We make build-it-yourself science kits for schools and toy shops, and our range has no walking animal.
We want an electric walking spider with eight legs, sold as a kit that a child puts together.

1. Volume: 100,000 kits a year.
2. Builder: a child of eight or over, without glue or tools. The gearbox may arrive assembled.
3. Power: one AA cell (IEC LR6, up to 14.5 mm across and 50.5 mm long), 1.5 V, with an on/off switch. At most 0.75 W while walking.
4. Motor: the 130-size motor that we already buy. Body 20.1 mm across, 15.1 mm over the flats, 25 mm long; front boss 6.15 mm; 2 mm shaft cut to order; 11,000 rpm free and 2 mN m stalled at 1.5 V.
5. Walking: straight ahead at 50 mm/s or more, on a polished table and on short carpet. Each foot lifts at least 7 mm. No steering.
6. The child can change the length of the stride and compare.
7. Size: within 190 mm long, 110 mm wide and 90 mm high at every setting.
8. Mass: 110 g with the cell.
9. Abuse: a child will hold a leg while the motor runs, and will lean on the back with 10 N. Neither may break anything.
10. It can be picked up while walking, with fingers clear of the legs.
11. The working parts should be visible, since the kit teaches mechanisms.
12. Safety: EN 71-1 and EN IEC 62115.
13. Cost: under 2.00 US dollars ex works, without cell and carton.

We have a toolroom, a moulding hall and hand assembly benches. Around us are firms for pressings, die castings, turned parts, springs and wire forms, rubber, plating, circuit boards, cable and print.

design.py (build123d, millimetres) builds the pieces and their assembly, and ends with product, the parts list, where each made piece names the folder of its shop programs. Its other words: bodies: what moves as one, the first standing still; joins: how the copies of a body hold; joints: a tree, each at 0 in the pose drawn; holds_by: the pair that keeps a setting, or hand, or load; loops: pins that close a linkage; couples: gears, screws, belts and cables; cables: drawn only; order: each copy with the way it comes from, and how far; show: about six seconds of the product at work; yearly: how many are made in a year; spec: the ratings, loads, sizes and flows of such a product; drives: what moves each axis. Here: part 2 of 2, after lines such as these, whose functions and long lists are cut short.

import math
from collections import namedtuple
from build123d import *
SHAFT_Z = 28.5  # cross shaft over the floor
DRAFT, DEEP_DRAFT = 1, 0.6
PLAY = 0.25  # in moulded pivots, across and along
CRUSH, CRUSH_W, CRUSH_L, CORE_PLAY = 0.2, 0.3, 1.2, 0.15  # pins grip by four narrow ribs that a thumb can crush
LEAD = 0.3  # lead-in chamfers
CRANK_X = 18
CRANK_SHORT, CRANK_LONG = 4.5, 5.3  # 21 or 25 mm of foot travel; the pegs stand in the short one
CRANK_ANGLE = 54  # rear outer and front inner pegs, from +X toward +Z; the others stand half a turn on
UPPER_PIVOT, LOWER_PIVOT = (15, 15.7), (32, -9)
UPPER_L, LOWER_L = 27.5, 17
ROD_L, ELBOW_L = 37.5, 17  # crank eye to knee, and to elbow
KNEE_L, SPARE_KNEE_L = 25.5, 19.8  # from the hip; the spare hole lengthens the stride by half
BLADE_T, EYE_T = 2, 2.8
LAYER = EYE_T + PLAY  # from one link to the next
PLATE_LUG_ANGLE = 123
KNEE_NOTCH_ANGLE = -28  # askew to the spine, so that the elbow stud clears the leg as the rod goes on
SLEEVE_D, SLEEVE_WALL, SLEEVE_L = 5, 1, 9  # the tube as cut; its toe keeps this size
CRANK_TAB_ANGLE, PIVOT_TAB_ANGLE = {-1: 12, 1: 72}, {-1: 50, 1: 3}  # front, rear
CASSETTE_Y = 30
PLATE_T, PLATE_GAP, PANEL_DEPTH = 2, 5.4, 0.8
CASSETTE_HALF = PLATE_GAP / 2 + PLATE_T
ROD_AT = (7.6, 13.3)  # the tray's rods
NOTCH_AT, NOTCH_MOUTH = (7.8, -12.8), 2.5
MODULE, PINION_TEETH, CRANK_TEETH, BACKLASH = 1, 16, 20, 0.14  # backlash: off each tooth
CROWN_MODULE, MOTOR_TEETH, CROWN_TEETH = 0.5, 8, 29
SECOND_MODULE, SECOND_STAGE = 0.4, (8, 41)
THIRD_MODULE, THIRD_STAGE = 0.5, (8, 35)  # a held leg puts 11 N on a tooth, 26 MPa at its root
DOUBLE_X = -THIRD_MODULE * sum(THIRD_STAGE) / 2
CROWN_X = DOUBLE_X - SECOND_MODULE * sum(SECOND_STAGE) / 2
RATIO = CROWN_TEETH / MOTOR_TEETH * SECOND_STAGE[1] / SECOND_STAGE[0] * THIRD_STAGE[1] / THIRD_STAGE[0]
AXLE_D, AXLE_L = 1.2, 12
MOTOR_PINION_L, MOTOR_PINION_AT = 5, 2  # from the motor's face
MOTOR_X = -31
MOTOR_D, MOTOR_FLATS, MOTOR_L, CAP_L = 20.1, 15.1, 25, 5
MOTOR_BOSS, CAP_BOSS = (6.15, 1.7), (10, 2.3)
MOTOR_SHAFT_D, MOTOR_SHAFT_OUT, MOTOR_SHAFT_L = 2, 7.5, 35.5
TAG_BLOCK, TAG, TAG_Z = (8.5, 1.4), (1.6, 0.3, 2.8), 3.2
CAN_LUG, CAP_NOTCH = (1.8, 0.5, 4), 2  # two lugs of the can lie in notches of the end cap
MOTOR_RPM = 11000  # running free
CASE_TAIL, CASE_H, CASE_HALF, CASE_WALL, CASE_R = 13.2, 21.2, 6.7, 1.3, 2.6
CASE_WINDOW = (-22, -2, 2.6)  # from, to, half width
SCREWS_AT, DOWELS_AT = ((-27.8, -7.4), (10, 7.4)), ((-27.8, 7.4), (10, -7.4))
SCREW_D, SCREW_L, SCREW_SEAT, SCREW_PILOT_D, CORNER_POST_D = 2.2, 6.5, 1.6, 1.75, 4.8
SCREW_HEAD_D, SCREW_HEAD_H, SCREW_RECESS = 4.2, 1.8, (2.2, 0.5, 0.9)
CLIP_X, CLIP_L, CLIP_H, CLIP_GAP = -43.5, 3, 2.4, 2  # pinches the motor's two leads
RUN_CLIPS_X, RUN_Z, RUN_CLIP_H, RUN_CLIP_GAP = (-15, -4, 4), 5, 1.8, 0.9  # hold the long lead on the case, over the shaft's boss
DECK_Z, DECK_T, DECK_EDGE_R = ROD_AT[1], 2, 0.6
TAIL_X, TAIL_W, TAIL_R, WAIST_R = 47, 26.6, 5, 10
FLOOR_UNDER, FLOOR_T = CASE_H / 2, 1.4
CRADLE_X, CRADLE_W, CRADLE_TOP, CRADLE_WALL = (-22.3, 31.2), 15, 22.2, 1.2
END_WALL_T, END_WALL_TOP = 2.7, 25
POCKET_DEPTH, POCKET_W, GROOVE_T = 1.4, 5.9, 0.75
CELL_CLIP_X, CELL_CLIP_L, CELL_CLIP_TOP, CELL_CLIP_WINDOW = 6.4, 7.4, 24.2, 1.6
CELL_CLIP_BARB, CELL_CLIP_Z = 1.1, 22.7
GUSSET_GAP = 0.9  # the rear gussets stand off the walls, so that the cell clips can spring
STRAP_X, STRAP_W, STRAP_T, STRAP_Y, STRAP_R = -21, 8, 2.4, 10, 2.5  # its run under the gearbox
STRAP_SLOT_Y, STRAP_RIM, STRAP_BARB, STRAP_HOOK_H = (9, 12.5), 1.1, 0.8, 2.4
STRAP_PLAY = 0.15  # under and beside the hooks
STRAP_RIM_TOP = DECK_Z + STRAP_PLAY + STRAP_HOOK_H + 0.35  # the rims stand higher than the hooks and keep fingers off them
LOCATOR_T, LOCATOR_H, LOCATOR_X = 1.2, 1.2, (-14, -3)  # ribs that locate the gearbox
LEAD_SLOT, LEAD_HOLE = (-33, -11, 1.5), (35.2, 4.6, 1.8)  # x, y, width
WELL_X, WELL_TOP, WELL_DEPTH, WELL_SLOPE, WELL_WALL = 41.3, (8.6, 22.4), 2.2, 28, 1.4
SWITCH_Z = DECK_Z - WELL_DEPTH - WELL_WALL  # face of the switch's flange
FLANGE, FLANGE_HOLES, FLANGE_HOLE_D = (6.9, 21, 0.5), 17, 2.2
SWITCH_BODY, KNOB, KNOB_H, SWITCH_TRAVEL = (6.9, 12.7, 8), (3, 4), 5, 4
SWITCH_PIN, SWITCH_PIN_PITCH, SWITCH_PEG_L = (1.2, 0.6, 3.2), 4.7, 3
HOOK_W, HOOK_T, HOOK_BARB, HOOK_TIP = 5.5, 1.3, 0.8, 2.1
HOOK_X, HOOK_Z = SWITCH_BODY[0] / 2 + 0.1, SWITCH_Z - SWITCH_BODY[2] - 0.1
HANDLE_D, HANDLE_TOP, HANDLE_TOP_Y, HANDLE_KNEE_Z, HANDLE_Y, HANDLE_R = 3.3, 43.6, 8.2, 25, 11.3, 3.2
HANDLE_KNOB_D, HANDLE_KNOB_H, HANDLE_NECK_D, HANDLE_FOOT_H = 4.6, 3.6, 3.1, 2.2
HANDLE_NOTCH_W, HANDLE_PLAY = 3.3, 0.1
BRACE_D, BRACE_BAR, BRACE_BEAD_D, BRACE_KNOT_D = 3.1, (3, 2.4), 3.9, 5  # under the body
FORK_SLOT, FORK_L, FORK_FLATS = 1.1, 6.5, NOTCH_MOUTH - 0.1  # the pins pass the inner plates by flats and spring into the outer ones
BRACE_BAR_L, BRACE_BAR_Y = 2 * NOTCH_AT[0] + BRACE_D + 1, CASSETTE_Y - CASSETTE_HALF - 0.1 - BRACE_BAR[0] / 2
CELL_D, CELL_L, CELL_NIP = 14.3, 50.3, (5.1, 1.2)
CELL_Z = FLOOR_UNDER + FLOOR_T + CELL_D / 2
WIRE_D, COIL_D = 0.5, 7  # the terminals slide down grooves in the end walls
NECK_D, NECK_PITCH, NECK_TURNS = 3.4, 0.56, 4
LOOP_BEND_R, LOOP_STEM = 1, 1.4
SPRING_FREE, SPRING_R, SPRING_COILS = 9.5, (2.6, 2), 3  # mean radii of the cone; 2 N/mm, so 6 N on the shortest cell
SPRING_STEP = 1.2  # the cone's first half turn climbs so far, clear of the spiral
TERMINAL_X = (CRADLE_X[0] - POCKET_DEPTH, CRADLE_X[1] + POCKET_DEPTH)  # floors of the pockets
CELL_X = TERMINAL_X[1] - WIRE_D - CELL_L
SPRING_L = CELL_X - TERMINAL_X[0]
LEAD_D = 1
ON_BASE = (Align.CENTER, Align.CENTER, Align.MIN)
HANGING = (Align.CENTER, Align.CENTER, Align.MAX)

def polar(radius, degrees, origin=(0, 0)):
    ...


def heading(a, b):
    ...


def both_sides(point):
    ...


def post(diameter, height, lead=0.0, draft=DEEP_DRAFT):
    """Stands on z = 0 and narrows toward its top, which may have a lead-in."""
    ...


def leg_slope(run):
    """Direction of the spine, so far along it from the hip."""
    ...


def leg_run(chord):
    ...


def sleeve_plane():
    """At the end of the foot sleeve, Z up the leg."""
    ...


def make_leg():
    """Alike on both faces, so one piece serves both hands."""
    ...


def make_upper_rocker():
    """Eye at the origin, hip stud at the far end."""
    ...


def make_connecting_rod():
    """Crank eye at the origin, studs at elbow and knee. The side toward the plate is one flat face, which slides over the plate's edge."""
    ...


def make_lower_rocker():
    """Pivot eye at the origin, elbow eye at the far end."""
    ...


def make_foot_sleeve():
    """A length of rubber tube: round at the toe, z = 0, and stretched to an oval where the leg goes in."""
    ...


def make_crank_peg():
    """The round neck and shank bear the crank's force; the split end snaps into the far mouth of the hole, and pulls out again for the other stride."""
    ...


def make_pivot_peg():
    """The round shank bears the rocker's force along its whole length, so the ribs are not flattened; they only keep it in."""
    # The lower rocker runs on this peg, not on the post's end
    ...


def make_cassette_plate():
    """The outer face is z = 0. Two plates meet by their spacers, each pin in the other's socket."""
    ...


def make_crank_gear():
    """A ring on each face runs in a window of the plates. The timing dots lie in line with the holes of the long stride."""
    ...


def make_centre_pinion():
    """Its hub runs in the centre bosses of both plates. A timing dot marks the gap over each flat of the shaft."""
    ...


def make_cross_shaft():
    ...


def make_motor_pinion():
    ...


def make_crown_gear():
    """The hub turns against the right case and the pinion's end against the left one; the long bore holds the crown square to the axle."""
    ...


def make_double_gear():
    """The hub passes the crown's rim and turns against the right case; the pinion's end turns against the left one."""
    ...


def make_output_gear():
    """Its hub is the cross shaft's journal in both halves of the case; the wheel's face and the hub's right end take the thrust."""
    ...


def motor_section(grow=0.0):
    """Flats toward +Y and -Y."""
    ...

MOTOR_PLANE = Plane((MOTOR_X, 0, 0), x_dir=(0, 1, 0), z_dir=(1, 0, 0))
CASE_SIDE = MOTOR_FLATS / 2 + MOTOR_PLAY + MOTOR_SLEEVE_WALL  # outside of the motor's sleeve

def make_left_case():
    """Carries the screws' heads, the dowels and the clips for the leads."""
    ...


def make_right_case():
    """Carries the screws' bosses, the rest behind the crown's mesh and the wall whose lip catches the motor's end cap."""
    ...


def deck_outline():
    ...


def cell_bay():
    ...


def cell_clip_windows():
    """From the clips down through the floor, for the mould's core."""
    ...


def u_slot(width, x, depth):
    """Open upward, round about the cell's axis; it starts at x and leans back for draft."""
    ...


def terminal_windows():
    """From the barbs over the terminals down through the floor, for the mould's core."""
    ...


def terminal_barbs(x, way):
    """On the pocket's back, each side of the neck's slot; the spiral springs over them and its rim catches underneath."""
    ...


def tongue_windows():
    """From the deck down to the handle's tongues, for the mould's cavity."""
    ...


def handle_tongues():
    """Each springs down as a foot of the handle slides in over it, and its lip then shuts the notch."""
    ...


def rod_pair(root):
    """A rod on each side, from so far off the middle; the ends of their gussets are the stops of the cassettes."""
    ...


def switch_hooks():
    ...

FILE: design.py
def make_tray():
    inner, outer = CRADLE_W / 2, CRADLE_W / 2 + CRADLE_WALL
    middle, length = sum(CRADLE_X) / 2, CRADLE_X[1] - CRADLE_X[0]
    top = Plane.XY.offset(DECK_Z)
    with BuildPart() as tray:
        extrude(deck_outline().moved(top.location), -DECK_T)
        fillet(tray.edges().group_by(Axis.Z)[0], DECK_EDGE_R)
        # cradle
        with BuildSketch(top) as block:
            with Locations((middle, 0)):
                Rectangle(length + 2 * END_WALL_T, 2 * outer + 0.1)
        extrude(amount=END_WALL_TOP - DECK_Z, taper=DEEP_DRAFT)
        extrude(block.sketch, FLOOR_UNDER - DECK_Z)
        with Locations((CRADLE_X[0], 0, CRADLE_TOP)):
            Box(length, TAIL_W, END_WALL_TOP, align=(Align.MIN, Align.CENTER, Align.MIN), mode=Mode.SUBTRACT)
        chamfer(tray.edges().group_by(Axis.Z)[-1].filter_by(Axis.X), 2)
        add(cell_bay(), mode=Mode.SUBTRACT)
        # each terminal slides down a groove until its neck seats in the end wall
        add(terminal_windows(), mode=Mode.SUBTRACT)
        for x, way in zip(TERMINAL_X, (1, -1)):
            groove = u_slot(COIL_D + 0.2, x, way * END_WALL_T) & u_slot(2 * COIL_D, x + way * GROOVE_T, -way * END_WALL_T)
            add(groove, mode=Mode.SUBTRACT)
            add(u_slot(POCKET_W, x, way * END_WALL_T), mode=Mode.SUBTRACT)
            add(u_slot(NECK_D + 0.06, x + way * WIRE_D, -way * END_WALL_T), mode=Mode.SUBTRACT)
            add(terminal_barbs(x, way))
        # clips over the cell, each above a window
        add(cell_clip_windows(), mode=Mode.SUBTRACT)
        with BuildSketch(Plane.YZ.offset(CELL_CLIP_X)):
            Polygon((inner + LEAD, CELL_CLIP_Z - CELL_CLIP_BARB - LEAD), (inner - CELL_CLIP_BARB, CELL_CLIP_Z), (inner - CELL_CLIP_BARB, CELL_CLIP_Z + LEAD),
                    (inner + 0.1, CELL_CLIP_TOP), (outer - 0.2, CELL_CLIP_TOP), (outer - 0.1, CRADLE_TOP), align=None)
            mirror(about=Plane.YZ)
        extrude(amount=CELL_CLIP_L / 2, both=True)
        # rods for the cassettes
        for x, root in ((-ROD_AT[0], inner + CRADLE_WALL / 2), (ROD_AT[0], outer + GUSSET_GAP)):
            with Locations((x, 0)):
                add(rod_pair(root))
        # rims round the strap's hooks
        room = STRAP_SLOT_Y[1] + STRAP_BARB + STRAP_PLAY - STRAP_SLOT_Y[0]
        with BuildSketch(top):
            with Locations(*[(STRAP_X, side * (STRAP_SLOT_Y[0] + room / 2)) for side in (-1, 1)]):
                RectangleRounded(STRAP_W + PLAY + 2 * STRAP_RIM, room + 2 * STRAP_RIM, 0.6)
                Rectangle(STRAP_W + PLAY, room, mode=Mode.SUBTRACT)
        extrude(amount=STRAP_RIM_TOP - DECK_Z)
        # ribs beside the gearbox, and lugs in the ends of its window
        with BuildSketch(Plane.XY.offset(FLOOR_UNDER)):
            with Locations(*[(sum(LOCATOR_X) / 2, side * (CASE_HALF + 0.1 + LOCATOR_T / 2)) for side in (-1, 1)]):
                Rectangle(LOCATOR_X[1] - LOCATOR_X[0], LOCATOR_T)
            with Locations((CASE_WINDOW[0] + 0.1 + LOCATOR_T / 2, 0), (CASE_WINDOW[1] - 0.1 - LOCATOR_T / 2, 0)):
                Rectangle(LOCATOR_T, 2 * CASE_WINDOW[2] - 0.2)
        extrude(amount=-LOCATOR_H)
        # switch well; under it two pegs locate the switch and two hooks carry it
        with BuildSketch(Plane.XY.offset(DECK_Z - DECK_T)):
            with Locations((WELL_X, 0)):
                RectangleRounded(WELL_TOP[0] + 1, WELL_TOP[1] + 1, 3)
        extrude(amount=SWITCH_Z - DECK_Z + DECK_T, taper=WELL_SLOPE)
        with BuildSketch(top):
            with Locations((WELL_X, 0)):
                RectangleRounded(*WELL_TOP, 2.5)
        extrude(amount=-WELL_DEPTH, taper=WELL_SLOPE, mode=Mode.SUBTRACT)
        with Locations(*[Pos(WELL_X, side * FLANGE_HOLES / 2, SWITCH_Z) * Rot(180, 0, 0) for side in (-1, 1)]):
            add(post(FLANGE_HOLE_D - CORE_PLAY, SWITCH_PEG_L, LEAD))
        add(switch_hooks())
        # openings: knob, hooks, strap, handle and leads
        with BuildSketch(Plane.XY.offset(SWITCH_Z)) as openings:
            with Locations((WELL_X, 0)):
                Rectangle(KNOB[0] + 1, KNOB[1] + SWITCH_TRAVEL + 1)
                Rectangle(2 * HOOK_X, HOOK_W)
            for side in (-1, 1):
                with Locations((STRAP_X, side * sum(STRAP_SLOT_Y) / 2)):
                    Rectangle(STRAP_W + PLAY, STRAP_SLOT_Y[1] - STRAP_SLOT_Y[0])
                with Locations((0, side * (HANDLE_Y + 3))):
                    SlotCenterToCenter(6, HANDLE_NOTCH_W, rotation=90)
            with Locations((LEAD_SLOT[0], LEAD_SLOT[1] - 3)):
                SlotCenterToCenter(6, LEAD_SLOT[2], rotation=90)
            with Locations(LEAD_HOLE[:2]):
                Circle(LEAD_HOLE[2] / 2)
        extrude(openings.sketch, DECK_Z - SWITCH_Z, mode=Mode.SUBTRACT)
        add(tongue_windows(), mode=Mode.SUBTRACT)
        add(handle_tongues())
    return tray.part


def make_gearbox_strap():
    """Passes under the gearbox; its hooks catch on the deck, inside the rims of the tray's slots."""
    bottom, out, catch = -CASE_H / 2, STRAP_Y + STRAP_T, DECK_Z + STRAP_PLAY
    with BuildSketch(Plane.YZ) as section:
        Polygon((0, bottom), (0, bottom - STRAP_T), (out, bottom - STRAP_T), (out, catch), (STRAP_SLOT_Y[1] + STRAP_BARB, catch),
                (STRAP_SLOT_Y[1] + STRAP_BARB, catch + 0.5), (out - 0.2, catch + STRAP_HOOK_H), (STRAP_Y, catch + STRAP_HOOK_H),
                (STRAP_Y, bottom), align=None)
        fillet(section.vertices().sort_by_distance((out, bottom - STRAP_T))[0], STRAP_R + STRAP_T)
        fillet(section.vertices().sort_by_distance((STRAP_Y, bottom))[0], STRAP_R)
        mirror(about=Plane.YZ)
    with BuildPart() as strap:
        extrude(section.sketch, STRAP_W / 2, both=True, taper=DEEP_DRAFT)
    return strap.part


def make_handle():
    """Its legs spring into the notches of the deck, a knob above and a foot below, which the tray's tongue latches."""
    over, under = DECK_Z + HANDLE_PLAY, DECK_Z - DECK_T - HANDLE_PLAY
    with BuildPart() as handle:
        with BuildLine(Plane.YZ) as path:
            half = [(HANDLE_Y, over + 1), (HANDLE_Y, HANDLE_KNEE_Z), (HANDLE_TOP_Y, HANDLE_TOP)]
            FilletPolyline(*half, *[(-y, z) for y, z in half[::-1]], radius=HANDLE_R)
        with BuildSketch(Plane((0, HANDLE_Y, over + 1))):
            Circle(HANDLE_D / 2)
        sweep(path=path.line)
        knob, neck = HANDLE_KNOB_D / 2, HANDLE_NECK_D / 2
        for side in (-1, 1):
            with BuildSketch(Plane((0, side * HANDLE_Y, 0), x_dir=(0, 1, 0), z_dir=(1, 0, 0))):
                with BuildLine():
                    Polyline((knob, over), (neck, over), (neck, under), (knob, under), (knob, under - 0.6), (neck - 0.1, under - HANDLE_FOOT_H),
                             (0, under - HANDLE_FOOT_H), (0, over + HANDLE_KNOB_H), (neck - 0.1, over + HANDLE_KNOB_H))
                    ThreePointArc((neck - 0.1, over + HANDLE_KNOB_H), (knob, over + HANDLE_KNOB_H / 2), (knob, over))
                make_face()
            revolve(axis=Axis((0, side * HANDLE_Y, 0), (0, 0, 1)))
    return handle.part


def brace_pin():
    """Z runs outward from the middle of the cassette."""
    root, bar = BRACE_BAR_Y - CASSETTE_Y - 1, BRACE_BAR_Y + BRACE_BAR[0] / 2 - CASSETTE_Y
    with BuildPart() as pin:
        with Locations((0, 0, root)):
            Cylinder(BRACE_D / 2, CASSETTE_HALF + LEAD - root, align=ON_BASE)
        fillet(pin.edges().filter_by(GeomType.CIRCLE), 0.6)
        with Locations((0, 0, PLATE_GAP / 2 - 0.6), (0, 0, 0.6 - PLATE_GAP / 2)):
            Torus(BRACE_BEAD_D / 2 - 0.5, 0.5)
        with BuildSketch(Plane.XZ):
            with Locations((0, CASSETTE_HALF + LEAD)):
                SlotOverall(2 * FORK_L, FORK_SLOT, rotation=90)
            with Locations(*both_sides(((FORK_FLATS + BRACE_D) / 2, bar))):
                Rectangle(BRACE_D, PLATE_T + 0.2, align=(Align.CENTER, Align.MIN))
        extrude(amount=BRACE_BEAD_D, both=True, mode=Mode.SUBTRACT)
    return pin.part


def make_brace():
    """Ties the cassettes together underneath: each inner plate lies between a bar and the beads of two forked pins."""
    with BuildSketch() as cross:
        for side in (-1, 1):
            SlotCenterPoint((0, 0), (side * (NOTCH_AT[0] - 0.6), BRACE_BAR_Y - 0.3), BRACE_BAR[0] - 0.4)
            with Locations((0, side * BRACE_BAR_Y)):
                RectangleRounded(BRACE_BAR_L, BRACE_BAR[0], 0.6)
        Circle(BRACE_KNOT_D / 2)
    with BuildPart() as brace:
        extrude(cross.sketch, BRACE_BAR[1] / 2, both=True)
        with Locations(*[Pos(x, side * CASSETTE_Y) * Rot(-90 * side, 0, 0) for x, _ in both_sides(NOTCH_AT) for side in (-1, 1)]):
            add(brace_pin())
    return brace.part


# ---------------------------------------------------------------- terminals

SPIRAL_R = [(COIL_D - WIRE_D) / 2 - k * (COIL_D - NECK_D) / 8 for k in range(4)]  # half turns, from the rim to the neck
NECK_R = (NECK_D - WIRE_D) / 2
LOOP_R = math.hypot(NECK_R, LOOP_BEND_R)
WIRE_START = ((SPIRAL_R[0], 0, WIRE_D / 2), (0, -1, 0), (-1, 0, 0))  # point, heading, side of the first bend
# Each move: turn about the wire, straight length, bend angle, bend radius, pitch
TERMINAL_MOVES = [*[(0, 0, 180, r, 0) for r in SPIRAL_R], (0, 0, 360 * NECK_TURNS, NECK_R, NECK_PITCH),
                  (90, 0, 90, LOOP_BEND_R, 0), (-90 - math.degrees(math.atan2(LOOP_BEND_R, NECK_R)), LOOP_STEM, 180, LOOP_R, 0),
                  (0, 0, 110, LOOP_R, 0)]


def wire_runs():
    """The wire's centre line before and after the neck."""
    point, way, toward = map(Vector, WIRE_START)
    runs = [[]]
    for turn, straight, angle, radius, pitch in TERMINAL_MOVES:
        toward = toward.rotate(Axis((0, 0, 0), way), turn)
        axis = Axis((0, 0, 0), way.cross(toward))
        if pitch:
            point += axis.direction * pitch * angle / 360
            runs.append([])
            continue
        if straight:
            runs[-1].append(Edge.make_line(point, point := point + way * straight))
        arc = [point + (toward - toward.rotate(axis, swept)) * radius for swept in (0, angle / 2, angle)]
        runs[-1].append(Edge.make_three_point_arc(*arc))
        point, way, toward = arc[-1], way.rotate(axis, angle), toward.rotate(axis, angle)
    return [Wire(run) for run in runs]


def contact(runs):
    """One wire: a flat spiral on z = 0, a close-wound neck below it (drawn as a plain ring), and an eye for the lead."""
    with BuildPart() as wire:
        with BuildSketch(Plane.XZ):
            with Locations((NECK_R, (WIRE_D - NECK_TURNS * NECK_PITCH) / 2)):
                Rectangle(WIRE_D + 0.04, NECK_TURNS * NECK_PITCH + WIRE_D - 0.04)
        revolve()
        for path in runs:
            with BuildSketch(Plane(path @ 0, z_dir=path % 0)):
                Circle(WIRE_D / 2)
            sweep(path=path)
    return wire.part


def make_terminal():
    return contact(wire_runs())


def make_cell_spring():
    """A cone, wound in one piece with a terminal's spiral, neck and eye; drawn as the cell squeezes it."""
    rise, points = SPRING_L - WIRE_D - SPRING_STEP, []
    for angle in range(360 * SPRING_COILS + 180, -1, -30):
        first, rest = min(angle / 180, 1), max(angle - 180, 0) / 360
        radius = SPIRAL_R[0] + (SPRING_R[0] - SPIRAL_R[0]) * first + (SPRING_R[1] - SPRING_R[0]) * rest / SPRING_COILS
        points.append((*polar(radius, angle), WIRE_D / 2 + SPRING_STEP * first + rise * min(rest / (SPRING_COILS - 0.5), 1)))
    spiral, eye = wire_runs()
    cone = Edge.make_spline([Vector(point) for point in points], [Vector(0, 1, 0), Vector(WIRE_START[1])], scale=False)
    return contact([Wire([cone, *spiral.edges()]), eye])


# ---------------------------------------------------------------- bought parts

def make_motor_can():
    with BuildPart() as can:
        extrude(motor_section(), CAP_L - MOTOR_L)
        fillet(can.faces().sort_by(Axis.Z)[-1].edges(), 0.8)
        Cylinder(MOTOR_BOSS[0] / 2, MOTOR_BOSS[1], align=ON_BASE)
        with Locations(*[(side * (MOTOR_D - CAN_LUG[1] - 0.2) / 2, 0, CAP_L - MOTOR_L) for side in (-1, 1)]):
            Box(CAN_LUG[1], CAN_LUG[0], CAN_LUG[2], align=HANGING)
        Hole(MOTOR_SHAFT_D / 2 + 0.02)
    return can.part


def make_motor_end_cap():
    """Brush carrier; its tags stand on the flat toward +Y."""
    with BuildPart() as cap:
        extrude(motor_section().moved(Pos(0, 0, CAP_L - MOTOR_L)), -CAP_L)
        fillet(cap.faces().sort_by(Axis.Z)[0].edges(), 0.6)
        with BuildSketch(Plane.XY.offset(-MOTOR_L)):
            Circle(CAP_BOSS[0] / 2)
            with Locations((0, -CAP_BOSS[0] + 1.4)):
                Rectangle(CAP_BOSS[0], CAP_BOSS[0], mode=Mode.SUBTRACT)
        extrude(amount=-CAP_BOSS[1])
        chamfer(cap.faces().sort_by(Axis.Z)[0].edges(), 0.4)
        for depth, start, length in ((CAN_LUG[1] + 0.1, CAP_L - MOTOR_L, CAP_L), (CAP_NOTCH, CAP_L - MOTOR_L - CAN_LUG[2], CAP_L - CAN_LUG[2])):
            with Locations(*[(side * MOTOR_D / 2, 0, start) for side in (-1, 1)]):
                Box(2 * depth, CAN_LUG[0] + 0.2, length, align=HANGING, mode=Mode.SUBTRACT)
        with Locations((0, MOTOR_FLATS / 2, CAP_L / 2 - MOTOR_L + 0.3)):
            Box(TAG_BLOCK[0], 2 * TAG_BLOCK[1], CAP_L - 0.6)
        with BuildSketch(Plane.XZ.offset(-MOTOR_FLATS / 2 - TAG_BLOCK[1])):
            with Locations(*both_sides((TAG_Z, CAP_L / 2 - MOTOR_L))):
                SlotOverall(TAG[2], TAG[0], rotation=90)
        extrude(amount=-TAG[1])
        Hole(MOTOR_SHAFT_D / 2 + 0.02)
    return cap.part


def make_motor_shaft():
    with BuildPart() as shaft:
        with Locations((0, 0, MOTOR_SHAFT_OUT)):
            Cylinder(MOTOR_SHAFT_D / 2, MOTOR_SHAFT_L, align=HANGING)
        chamfer(shaft.edges().filter_by(GeomType.CIRCLE), LEAD)
    return shaft.part


def make_switch_body():
    """The flange's face is z = 0; the knob slides along Y."""
    with BuildPart() as switch:
        with BuildSketch():
            RectangleRounded(*FLANGE[:2], 1)
            with GridLocations(0, FLANGE_HOLES, 1, 2):
                Circle(FLANGE_HOLE_D / 2, mode=Mode.SUBTRACT)
        extrude(amount=-FLANGE[2])
        Box(*SWITCH_BODY, align=HANGING)
        with Locations((0, 0, -SWITCH_BODY[2])):
            with GridLocations(0, SWITCH_PIN_PITCH, 1, 3):
                Box(*SWITCH_PIN, align=HANGING)
        Box(KNOB[0] + 0.1, KNOB[1] + SWITCH_TRAVEL, 2, align=HANGING, mode=Mode.SUBTRACT)
    return switch.part


def make_switch_knob():
    with BuildPart() as knob:
        with Locations((0, 0, -1.95)):
            Box(*KNOB, KNOB_H + 1.95, align=ON_BASE)
        chamfer(knob.edges().group_by(Axis.Z)[-1], LEAD)
    return knob.part


def make_cell():
    with BuildPart() as cell:
        Cylinder(CELL_D / 2, CELL_L - CELL_NIP[1], align=ON_BASE)
        chamfer(cell.edges().filter_by(GeomType.CIRCLE), 0.4)
        Cylinder(CELL_NIP[0] / 2, CELL_L, align=ON_BASE)
    return cell.part


def make_axle():
    with BuildPart() as axle:
        Cylinder(AXLE_D / 2, AXLE_L, align=ON_BASE)
        chamfer(axle.edges().filter_by(GeomType.CIRCLE), 0.15)
    return axle.part


def make_case_screw():
    with BuildPart() as screw:
        with BuildSketch(Plane.XZ):
            Polygon((0, -SCREW_L), (0.2, -SCREW_L), (SCREW_D / 2, 1.76 - SCREW_L), (SCREW_D / 2, 0), (SCREW_HEAD_D / 2, 0),
                    (SCREW_HEAD_D / 2, 1.06), (1.4, SCREW_HEAD_H), (0, SCREW_HEAD_H), align=None)
        revolve()
        with BuildSketch(Plane.XY.offset(SCREW_HEAD_H)):
            for angle in (0, 90):
                Rectangle(*SCREW_RECESS[:2], rotation=angle)
        extrude(amount=-SCREW_RECESS[2], mode=Mode.SUBTRACT)
    return screw.part


# ---------------------------------------------------------------- the pose

def at(x, y, z):
    return [x, y, z + SHAFT_Z]


def side_on(point, y, angle, normal=-1):
    """Lays a piece's XY in the side plane at y, its X at that angle and its Z along +Y or -Y."""
    x, z = polar(1, angle)
    return Plane(at(point[0], y, point[1]), x_dir=(x, 0, z), z_dir=(0, normal, 0)).location


def on_cell_axis(x, way=1):
    """A terminal's outer half turn lies uppermost, under the barbs."""
    return Plane(at(x, 0, CELL_Z), x_dir=(0, -way, 0), z_dir=(way, 0, 0)).location


def apex(a, reach_a, b, reach_b):
    """Where two links from a and b meet, to the left of the line a to b."""
    span = math.dist(a, b)
    spread = math.acos((reach_a ** 2 + span ** 2 - reach_b ** 2) / (2 * reach_a * span))
    return polar(reach_a, heading(a, b) + math.degrees(spread), a)


Pins = namedtuple("Pins", "crank lower elbow knee upper hip")


def linkage(end, crank_angle, radius=CRANK_SHORT):
    """The pins of a front (-1) or rear (1) leg; the front one is the rear one's mirror image."""
    crank = polar(radius, crank_angle if end > 0 else 180 - crank_angle, (CRANK_X, 0))
    elbow = apex(crank, ELBOW_L, LOWER_PIVOT, LOWER_L)
    knee = polar(ROD_L, heading(crank, elbow), crank)
    hip = apex(UPPER_PIVOT, UPPER_L, knee, KNEE_L)
    return Pins(*[(end * x, z) for x, z in (crank, LOWER_PIVOT, elbow, knee, UPPER_PIVOT, hip)])


class LegSet:
    """One of the eight legs: side -1 left or 1 right, face 1 outer or -1 inner, end -1 front or 1 rear."""

    def __init__(self, number, side, face, end):
        self.number, self.side, self.end, self.out = number, side, end, side * face
        self.crank_name = f"{SIDES[side]} {ENDS[end]} crank"
        self.name = f"{SIDES[side]} {ENDS[end]} {'outer' if face > 0 else 'inner'}"
        self.crank_angle = CRANK_ANGLE + (0 if face == end else 180)
        self.pins = linkage(end, self.crank_angle)
        self.face_y = side * CASSETTE_Y + self.out * CASSETTE_HALF

    def y(self, layer):
        return self.face_y + self.out * (layer * LAYER - EYE_T / 2)

    def point(self, pin, layer):
        x, z = getattr(self.pins, pin)
        return at(x, self.y(layer), z)

    def link(self, start, stop, layer, normal=None):
        a, b = getattr(self.pins, start), getattr(self.pins, stop)
        return side_on(a, self.y(layer), heading(a, b), normal or self.out)

    def swing(self, angle):
        turns = [(angle(linkage(self.end, a, r)) - angle(self.pins) + 180) % 360 - 180 for a in range(360) for r in (CRANK_SHORT, CRANK_LONG)]
        return [math.floor(min(turns)), math.ceil(max(turns))]

    def leg(self):
        return self.link("hip", "knee", 2, -self.end)

    def sleeve(self):
        return self.leg() * sleeve_plane()


def meshing(angle, teeth, other_teeth):
    """Angle of the gear on the -X side that meshes with a gear which stands at this angle."""
    return (180 - teeth * (angle - 180)) / other_teeth % (360 / other_teeth)


SIDES, ENDS = {-1: "left", 1: "right"}, {-1: "front", 1: "rear"}
LEGS = [LegSet(k + 1, *where) for k, where in enumerate((side, face, end) for side in SIDES for face in (1, -1) for end in ENDS)]
CRANKS = [(side, end) for side in SIDES for end in ENDS]
CRANK_NAMES = [f"{SIDES[side]} {ENDS[end]} crank" for side, end in CRANKS]
SHAFT_ANGLE = (90 - CRANK_ANGLE) * CRANK_TEETH / PINION_TEETH
DOUBLE_ANGLE = meshing(SHAFT_ANGLE, THIRD_STAGE[1], THIRD_STAGE[0])
CROWN_ANGLE = meshing(DOUBLE_ANGLE, SECOND_STAGE[1], SECOND_STAGE[0])
MOTOR_ANGLE = ((180 - CROWN_ANGLE) * CROWN_TEETH + 180) / MOTOR_TEETH
BODY, GEARBOX = Pos(at(0, 0, 0)), side_on((0, 0), 0, 0)
MOTOR = GEARBOX * MOTOR_PLANE.location

if __name__ == "__main__":
    plate, crank_gear, centre_pinion = make_cassette_plate(), make_crank_gear(), make_centre_pinion()
    leg, upper_rocker, lower_rocker, sleeve = make_leg(), make_upper_rocker(), make_lower_rocker(), make_foot_sleeve()
    rod = make_connecting_rod()
    crank_peg, pivot_peg, axle, screw = make_crank_peg(), make_pivot_peg(), make_axle(), make_case_screw()
    assembly = Compound(children=[
        BODY * make_tray(),  # Tray-1
        BODY * make_handle(),  # Handle-1
        Pos(at(STRAP_X, 0, 0)) * make_gearbox_strap(),  # Gearbox strap-1
        Pos(at(0, 0, NOTCH_AT[1])) * make_brace(),  # Brace-1
        GEARBOX * make_left_case(),  # Left case-1
        GEARBOX * make_right_case(),  # Right case-1
        *[GEARBOX * Pos(x, z, SCREW_SEAT) * screw for x, z in SCREWS_AT],  # Case screw
        MOTOR * make_motor_can(),  # Motor can-1
        MOTOR * make_motor_end_cap(),  # Motor end cap-1
        MOTOR * make_motor_shaft(),  # Motor shaft-1
        MOTOR * Pos(0, 0, MOTOR_PINION_AT) * Rot(0, 0, MOTOR_ANGLE - 90) * make_motor_pinion(),  # Motor pinion-1
        side_on((CROWN_X, 0), 0, CROWN_ANGLE) * make_crown_gear(),  # Crown gear-1
        side_on((DOUBLE_X, 0), 0, DOUBLE_ANGLE) * make_double_gear(),  # Double gear-1
        *[side_on((x, 0), AXLE_L / 2, 0) * axle for x in (CROWN_X, DOUBLE_X)],  # Gear axle
        side_on((0, 0), 0, SHAFT_ANGLE) * make_output_gear(),  # Output gear-1
        side_on((0, 0), 0, SHAFT_ANGLE) * make_cross_shaft(),  # Cross shaft-1
        *[side_on((0, 0), side * CASSETTE_Y, SHAFT_ANGLE) * centre_pinion for side in SIDES],  # Centre pinion
        *[side_on((0, 0), s.face_y, 90 + 90 * s.out, s.out) * plate for s in LEGS[::2]],  # Cassette plate
        *[side_on((end * CRANK_X, 0), side * CASSETTE_Y, CRANK_ANGLE) * crank_gear for side, end in CRANKS],  # Crank gear
        *[side_on(s.pins.crank, s.face_y, CRANK_TAB_ANGLE[s.end], s.out) * crank_peg for s in LEGS],  # Crank peg
        *[side_on(s.pins.lower, s.face_y + s.out * LAYER, PIVOT_TAB_ANGLE[s.end], s.out) * pivot_peg for s in LEGS],  # Pivot peg
        *[s.link("crank", "knee", 1) * rod for s in LEGS],  # Connecting rod
        *[s.link("upper", "hip", 1) * upper_rocker for s in LEGS],  # Upper rocker
        *[s.link("lower", "elbow", 2) * lower_rocker for s in LEGS],  # Lower rocker
        *[s.leg() * leg for s in LEGS],  # Leg
        *[s.sleeve() * sleeve for s in LEGS],  # Foot sleeve
        Pos(at(WELL_X, 0, SWITCH_Z)) * make_switch_body(),  # Switch-1
        Pos(at(WELL_X, -SWITCH_TRAVEL / 2, SWITCH_Z)) * make_switch_knob(),  # Switch knob-1
        on_cell_axis(TERMINAL_X[1], -1) * make_terminal(),  # Terminal-1
        on_cell_axis(TERMINAL_X[0]) * make_cell_spring(),  # Cell spring-1
        on_cell_axis(CELL_X) * make_cell(),  # Cell-1
    ])


# ---------------------------------------------------------------- the product

BLUE, PALE_BLUE, SMOKE = "#4646dc translucent plastic", "#b4b4f0 translucent plastic", "#bcb9b2 translucent plastic"
MOTOR_NAME = f"small brushed DC motor 130, 1.5 V, {MOTOR_RPM} rpm, knurled shaft {MOTOR_SHAFT_D} x {MOTOR_SHAFT_OUT}"
SWITCH_NAME = f"slide switch SPDT with flange, {SWITCH_BODY[1]} x {SWITCH_BODY[0]}, 3 A, {SWITCH_TRAVEL} mm travel"
SPRING_NAME = f"conical battery contact spring for AA cells, with neck and eye, wire {WIRE_D}, base {COIL_D}, free length {SPRING_FREE}"
ACROSS, UP, DOWN = [0, -1, 0], [0, 0, 1], [0, 0, -1]

def made(material, finish, *names):
    return {name: {"folder": name.lower().replace(" ", "_"), "material": material, "finish": finish} for name in names}


def hinge(name, on, moves, point, axis=ACROSS, **more):
    return {"name": name, "type": "hinge", "on": on, "moves": moves, "at": point, "axis": axis, **more}


def put(copies, way=None, travel=None, **more):
    return {"put": [copies] if isinstance(copies, str) else copies, **({"from": way, "travel": travel} if way else {}), **more}


def turned_on(copy, point, angle, way):
    """A bayonet: pushed on with lugs and notches in line, then turned back by the angle."""
    return put(copy, way, 10, turn={"at": point, "axis": ACROSS, "angle": angle})


def leg_steps(s):
    """Builds one leg aside, hangs it on its plate and closes it with the two pegs."""
    p, n, out, back = linkage(1, s.crank_angle if s.end > 0 else 180 - s.crank_angle), s.number, [0, s.out, 0], [0, -s.out, 0]
    spine, rod, upper = heading(p.hip, p.knee), heading(p.crank, p.knee), heading(p.upper, p.hip)
    handed = lambda angle: round(s.end * angle, 2)
    sleeve_axis = (s.sleeve() * Pos(0, 0, -1)).position - s.sleeve().position
    return [{"group": s.name, "steps": [
                put(f"Leg-{n}"),
                turned_on(f"Connecting rod-{n}", s.point("knee", 1), handed(spine + leg_slope(leg_run(KNEE_L)) + KNEE_NOTCH_ANGLE + 180 - rod), back),
                turned_on(f"Upper rocker-{n}", s.point("hip", 1), handed(spine + leg_slope(0) - upper), back),
                turned_on(f"Lower rocker-{n}", s.point("elbow", 2), handed(rod - heading(p.lower, p.elbow)), out),
                put(f"Foot sleeve-{n}", list(sleeve_axis), SLEEVE_L + 2)]},
            turned_on(f"@{s.name}", s.point("upper", 1), handed(PLATE_LUG_ANGLE - upper), out),
            put(f"Pivot peg-{n}", out, 12), put(f"Crank peg-{n}", out, 15)]


def cassette_steps(k, side):
    out = [0, side, 0]
    return {"group": f"{SIDES[side]} cassette", "steps": [
        put(f"Cassette plate-{2 * k + 2}"),
        # Timing: a dotted tooth of each crank gear goes into a dotted gap of the pinion, so that all dots lie in one line.
        *[put(gear, out, 15) for gear in (f"Crank gear-{2 * k + 1}", f"Crank gear-{2 * k + 2}", f"Centre pinion-{k + 1}")],
        put(f"Cassette plate-{2 * k + 1}", out, 15),
        *[step for s in LEGS if s.side == side for step in leg_steps(s)]]}


def lead(finish, *points):
    return {"d": LEAD_D, "finish": finish, "through": [["frame", at(*point), list(way)] for point, way in points]}


TAG_X, TAG_Y = MOTOR_X - MOTOR_L + CAP_L / 2, -MOTOR_FLATS / 2 - TAG_BLOCK[1] - TAG[1]
CLIP_Y, PIN_Z = -CASE_SIDE - CLIP_H / 2, SWITCH_Z - SWITCH_BODY[2] - SWITCH_PIN[2]
RUN_Y = -CASE_HALF - LEAD_D / 2 - 0.1  # the long red lead lies in its clips, inside the strap
EYE_REACH, EYE_Z = NECK_TURNS * NECK_PITCH + LOOP_BEND_R + LOOP_STEM + LOOP_R - WIRE_D / 2, CELL_Z + 2 * LOOP_BEND_R

product = {
    "name": "Eight-legged walking spider kit",
    "yearly": 100000,
    "pieces": {
        **made("ABS", BLUE, "Tray", "Gearbox strap", "Brace", "Cassette plate", "Crank gear", "Centre pinion", "Crank peg", "Pivot peg"),
        **made("ABS", PALE_BLUE, "Handle"),
        **made("ABS", SMOKE, "Leg", "Connecting rod", "Upper rocker", "Lower rocker"),
        **made("ABS", "clear", "Left case", "Right case"),
        **made("silicone", "#e010a8 rubber", "Foot sleeve"),
        **made("acetal (POM)", "dark grey plastic", "Motor pinion"),
        **made("acetal (POM)", "#6cc024 plastic", "Crown gear", "Double gear", "Output gear"),
        **made("cold-heading steel C10C", "nickel", "Cross shaft"),
        **made("spring steel", "nickel", "Terminal"),
        "Cell spring": {"bought": SPRING_NAME, "material": "spring steel", "finish": "nickel", "grams": 0.2},
        "Gear axle": {"bought": f"ISO2338 {AXLE_D}x{AXLE_L}"},
        "Case screw": {"bought": f"TAPPING {SCREW_D}x{SCREW_L}"},
        "Cell": {"bought": "CELL AA", "finish": "#e02020 paint", "grams": 23},
        "Motor can": {"bought": MOTOR_NAME, "material": "steel", "finish": "zinc steel", "grams": 14.7},
        "Motor end cap": {"bought": MOTOR_NAME, "material": "PA6", "finish": "#eeebe0 plastic", "grams": 1.4},
        "Motor shaft": {"bought": MOTOR_NAME, "material": "steel", "finish": "steel", "grams": 0.9},
        "Switch": {"bought": SWITCH_NAME, "material": "steel", "finish": "blackened steel", "grams": 1.8},
        "Switch knob": {"bought": SWITCH_NAME, "material": "acetal (POM)", "finish": "black plastic", "grams": 0.2},
    },
    "bodies": {
        "frame": ["Tray-1"],
        "cross shaft": ["Cross shaft-1", "Output gear-1", "Centre pinion-1", "Centre pinion-2"],
        "double gear": ["Double gear-1"],
        "crown gear": ["Crown gear-1"],
        "rotor": ["Motor shaft-1", "Motor pinion-1"],
        "switch knob": ["Switch knob-1"],
        **{name: [f"Crank gear-{k}", *[f"Crank peg-{s.number}" for s in LEGS if s.crank_name == name]] for k, name in enumerate(CRANK_NAMES, 1)},
        **{f"{s.name} rod": [f"Connecting rod-{s.number}"] for s in LEGS},
        **{f"{s.name} upper rocker": [f"Upper rocker-{s.number}"] for s in LEGS},
        **{f"{s.name} lower rocker": [f"Lower rocker-{s.number}"] for s in LEGS},
        **{f"{s.name} leg": [f"Leg-{s.number}", f"Foot sleeve-{s.number}"] for s in LEGS},
    },
    # Pivot pegs, plate pins and tray rods are pressed by their crush ribs; the square of the cross shaft carries the torque.
    "joins": [
        ["Motor pinion-1", "Motor shaft-1", "press"], ["Output gear-1", "Cross shaft-1", "press"],
        ["Gearbox strap-1", "Tray-1", "snap"], ["Handle-1", "Tray-1", "snap"], ["Cell-1", "Tray-1", "snap"], ["Switch-1", "Tray-1", "snap"],
        ["Terminal-1", "Tray-1", "snap"], ["Cell spring-1", "Tray-1", "snap"],
        *[[f"Cassette plate-{k}", f"Cassette plate-{k + 1}", "press"] for k in (1, 3)],
        *[[f"Cassette plate-{k}", "Tray-1", "press"] for k in (2, 4)],
        *[["Brace-1", f"Cassette plate-{k}", "snap"] for k in (1, 3)],
        *[[f"Pivot peg-{s.number}", f"Cassette plate-{(s.number + 1) // 2}", "press"] for s in LEGS],
        *[[f"Crank peg-{s.number}", f"Crank gear-{CRANK_NAMES.index(s.crank_name) + 1}", "snap"] for s in LEGS],
        *[[f"Foot sleeve-{s.number}", f"Leg-{s.number}", "press"] for s in LEGS],
    ],
    "joints": [
        hinge("cross shaft", "frame", "cross shaft", at(0, 0, 0)),
        hinge("double gear", "frame", "double gear", at(DOUBLE_X, 0, 0)),
        hinge("crown gear", "frame", "crown gear", at(CROWN_X, 0, 0)),
        hinge("rotor", "frame", "rotor", at(MOTOR_X, 0, 0), [1, 0, 0]),
        *[hinge(name, "frame", name, at(end * CRANK_X, side * CASSETTE_Y, 0)) for name, (side, end) in zip(CRANK_NAMES, CRANKS)],
        *[joint for s in LEGS for joint in (
            hinge(f"{s.name} crank pin", s.crank_name, f"{s.name} rod", s.point("crank", 1)),
            hinge(f"{s.name} knee", f"{s.name} rod", f"{s.name} leg", s.point("knee", 2),
                  range=s.swing(lambda p: heading(p.hip, p.knee) - heading(p.crank, p.knee))),
            hinge(f"{s.name} lower pivot", "frame", f"{s.name} lower rocker", s.point("lower", 2),
                  range=s.swing(lambda p: heading(p.lower, p.elbow))),
            hinge(f"{s.name} upper pivot", "frame", f"{s.name} upper rocker", s.point("upper", 1),
                  range=s.swing(lambda p: heading(p.upper, p.hip))))],
        {"name": "switch", "type": "slide", "on": "frame", "moves": "switch knob", "at": at(WELL_X, 0, SWITCH_Z), "axis": [0, 1, 0],
         "range": [0, SWITCH_TRAVEL], "holds_by": ["Switch knob-1", "Switch-1"]},
    ],
    "loops": [loop for s in LEGS for loop in (
        {"between": [f"{s.name} rod", f"{s.name} lower rocker"], "at": s.point("elbow", 2), "axis": ACROSS},
        {"between": [f"{s.name} leg", f"{s.name} upper rocker"], "at": s.point("hip", 2), "axis": ACROSS})],
    "couples": [
        {"follows": "double gear", "drive": "cross shaft", "ratio": -THIRD_STAGE[1] / THIRD_STAGE[0], "between": ["Double gear-1", "Output gear-1"]},
        {"follows": "crown gear", "drive": "double gear", "ratio": -SECOND_STAGE[1] / SECOND_STAGE[0], "between": ["Crown gear-1", "Double gear-1"]},
        {"follows": "rotor", "drive": "crown gear", "ratio": -CROWN_TEETH / MOTOR_TEETH, "between": ["Motor pinion-1", "Crown gear-1"]},
        *[{"follows": name, "drive": "cross shaft", "ratio": -PINION_TEETH / CRANK_TEETH, "between": [f"Crank gear-{k}", f"Centre pinion-{(k + 1) // 2}"]}
          for k, name in enumerate(CRANK_NAMES, 1)],
    ],
    # The motor stalls at 2 mN m and runs at a fifth of that; three moulded stages pass 60%.
    "drives": [{"joint": "cross shaft", "by": ["Motor can-1", "Motor shaft-1"], "rated": round(0.0004 * RATIO * 0.6, 3), "peak": round(0.002 * RATIO * 0.6, 3),
                "speed": round(6 * MOTOR_RPM / RATIO)}],
    # One rail: the AA cell, 1.5 V; 0.18 A running free, 0.5 A at the rated torque, 1.7 A at the start and stalled.
    # The switch (3 A) and the leads (0.14 mm2, 2 A) bear the stall. No driver, board, fuse or sensor; the switch is the only stop.
    # Cell plus, terminal, red loop, switch, long red lead, motor, black lead, cell spring, cell minus.
    "cables": [
        lead("red plastic", ((TERMINAL_X[1] + EYE_REACH, 0, EYE_Z), (0.4, -0.5, 0.8)), ((41, -4, 28), (0, 0.1, 1)), ((37.5, 3, 35.5), (-0.5, 0.9, 0)),
             ((34, 9, 28), (0, 0, -1)), ((*LEAD_HOLE[:2], DECK_Z + 2), DOWN), ((*LEAD_HOLE[:2], SWITCH_Z - 1), DOWN),
             ((WELL_X, SWITCH_PIN_PITCH, PIN_Z + 0.2), (1, 0, 0))),
        lead("red plastic", ((WELL_X, 0, PIN_Z + 0.2), (-1, 0, -0.3)), ((CASE_TAIL + 1, RUN_Y, RUN_Z), (-1, 0, 0)),
             *[((x, RUN_Y, RUN_Z), (-1, 0, 0)) for x in RUN_CLIPS_X[::-1]], ((MOTOR_X, CLIP_Y, RUN_Z / 2), (-1, -0.1, -0.3)),
             ((CLIP_X + CLIP_L, CLIP_Y, -LEAD_D / 2), (-1, 0, 0)), ((CLIP_X - CLIP_L, CLIP_Y, -LEAD_D / 2), (-1, 0, 0)), ((TAG_X, TAG_Y, -TAG_Z), (-0.7, 0.5, -0.5))),
        lead("black plastic", ((TAG_X, TAG_Y, TAG_Z), (0.7, -0.5, -0.5)), ((CLIP_X - CLIP_L, CLIP_Y, LEAD_D / 2), (1, 0, 0)), ((CLIP_X + CLIP_L, CLIP_Y, LEAD_D / 2), (1, 0, 0)),
             ((LEAD_SLOT[0], LEAD_SLOT[1] - 0.6, DECK_Z - DECK_T - 1), UP), ((LEAD_SLOT[0], LEAD_SLOT[1] - 0.6, DECK_Z), (0, 0.2, 1)),
             ((TERMINAL_X[0] - EYE_REACH, 0, EYE_Z), (0.3, 0.8, -0.5))),
    ],
    "order": [
        {"group": "motor", "steps": [put(["Motor can-1", "Motor end cap-1", "Motor shaft-1"]), put("Motor pinion-1", [1, 0, 0], 10)]},
        {"group": "output", "steps": [put("Output gear-1"), put("Cross shaft-1", ACROSS, 56)]},
        put("Right case-1"), put(["Gear axle-1", "Gear axle-2"], ACROSS, 15), put("Crown gear-1", ACROSS, 15), put("@motor", ACROSS, 20),
        put("Double gear-1", ACROSS, 15), put("@output", ACROSS, 62),
        put("Left case-1", ACROSS, 55), put(["Case screw-1", "Case screw-2"], ACROSS, 15),
        put("Tray-1", UP, 10), put("Gearbox strap-1", DOWN, 32), put(["Switch-1", "Switch knob-1"], DOWN, 18),
        put("Cell spring-1", UP, 12), put("Terminal-1", UP, 12),
        put("Handle-1", UP, 20),  # its legs are spread 4 mm each and pressed into the notches from the sides, over the tongues
        # Both cassettes go on with their pegs alike and the crank gears' dots at the plates' dots; the flats of the square then match.
        *[step for k, side in enumerate(SIDES) for step in (cassette_steps(k, side), put(f"@{SIDES[side]} cassette", [0, side, 0], 42))],
        put("Brace-1", DOWN, 8),
        put("Cell-1", path=[[0, 0, 14], [30, 0, 0]]),
    ],
    "show": [{"move": {"switch": SWITCH_TRAVEL}, "seconds": 0.4}, {"move": {"cross shaft": 3600}, "seconds": 5.2, "steady": True},
             {"move": {"switch": 0}, "seconds": 0.4}],
    "spec": {"grams": 110, "volts": 1.5, "watts": 0.75},
}
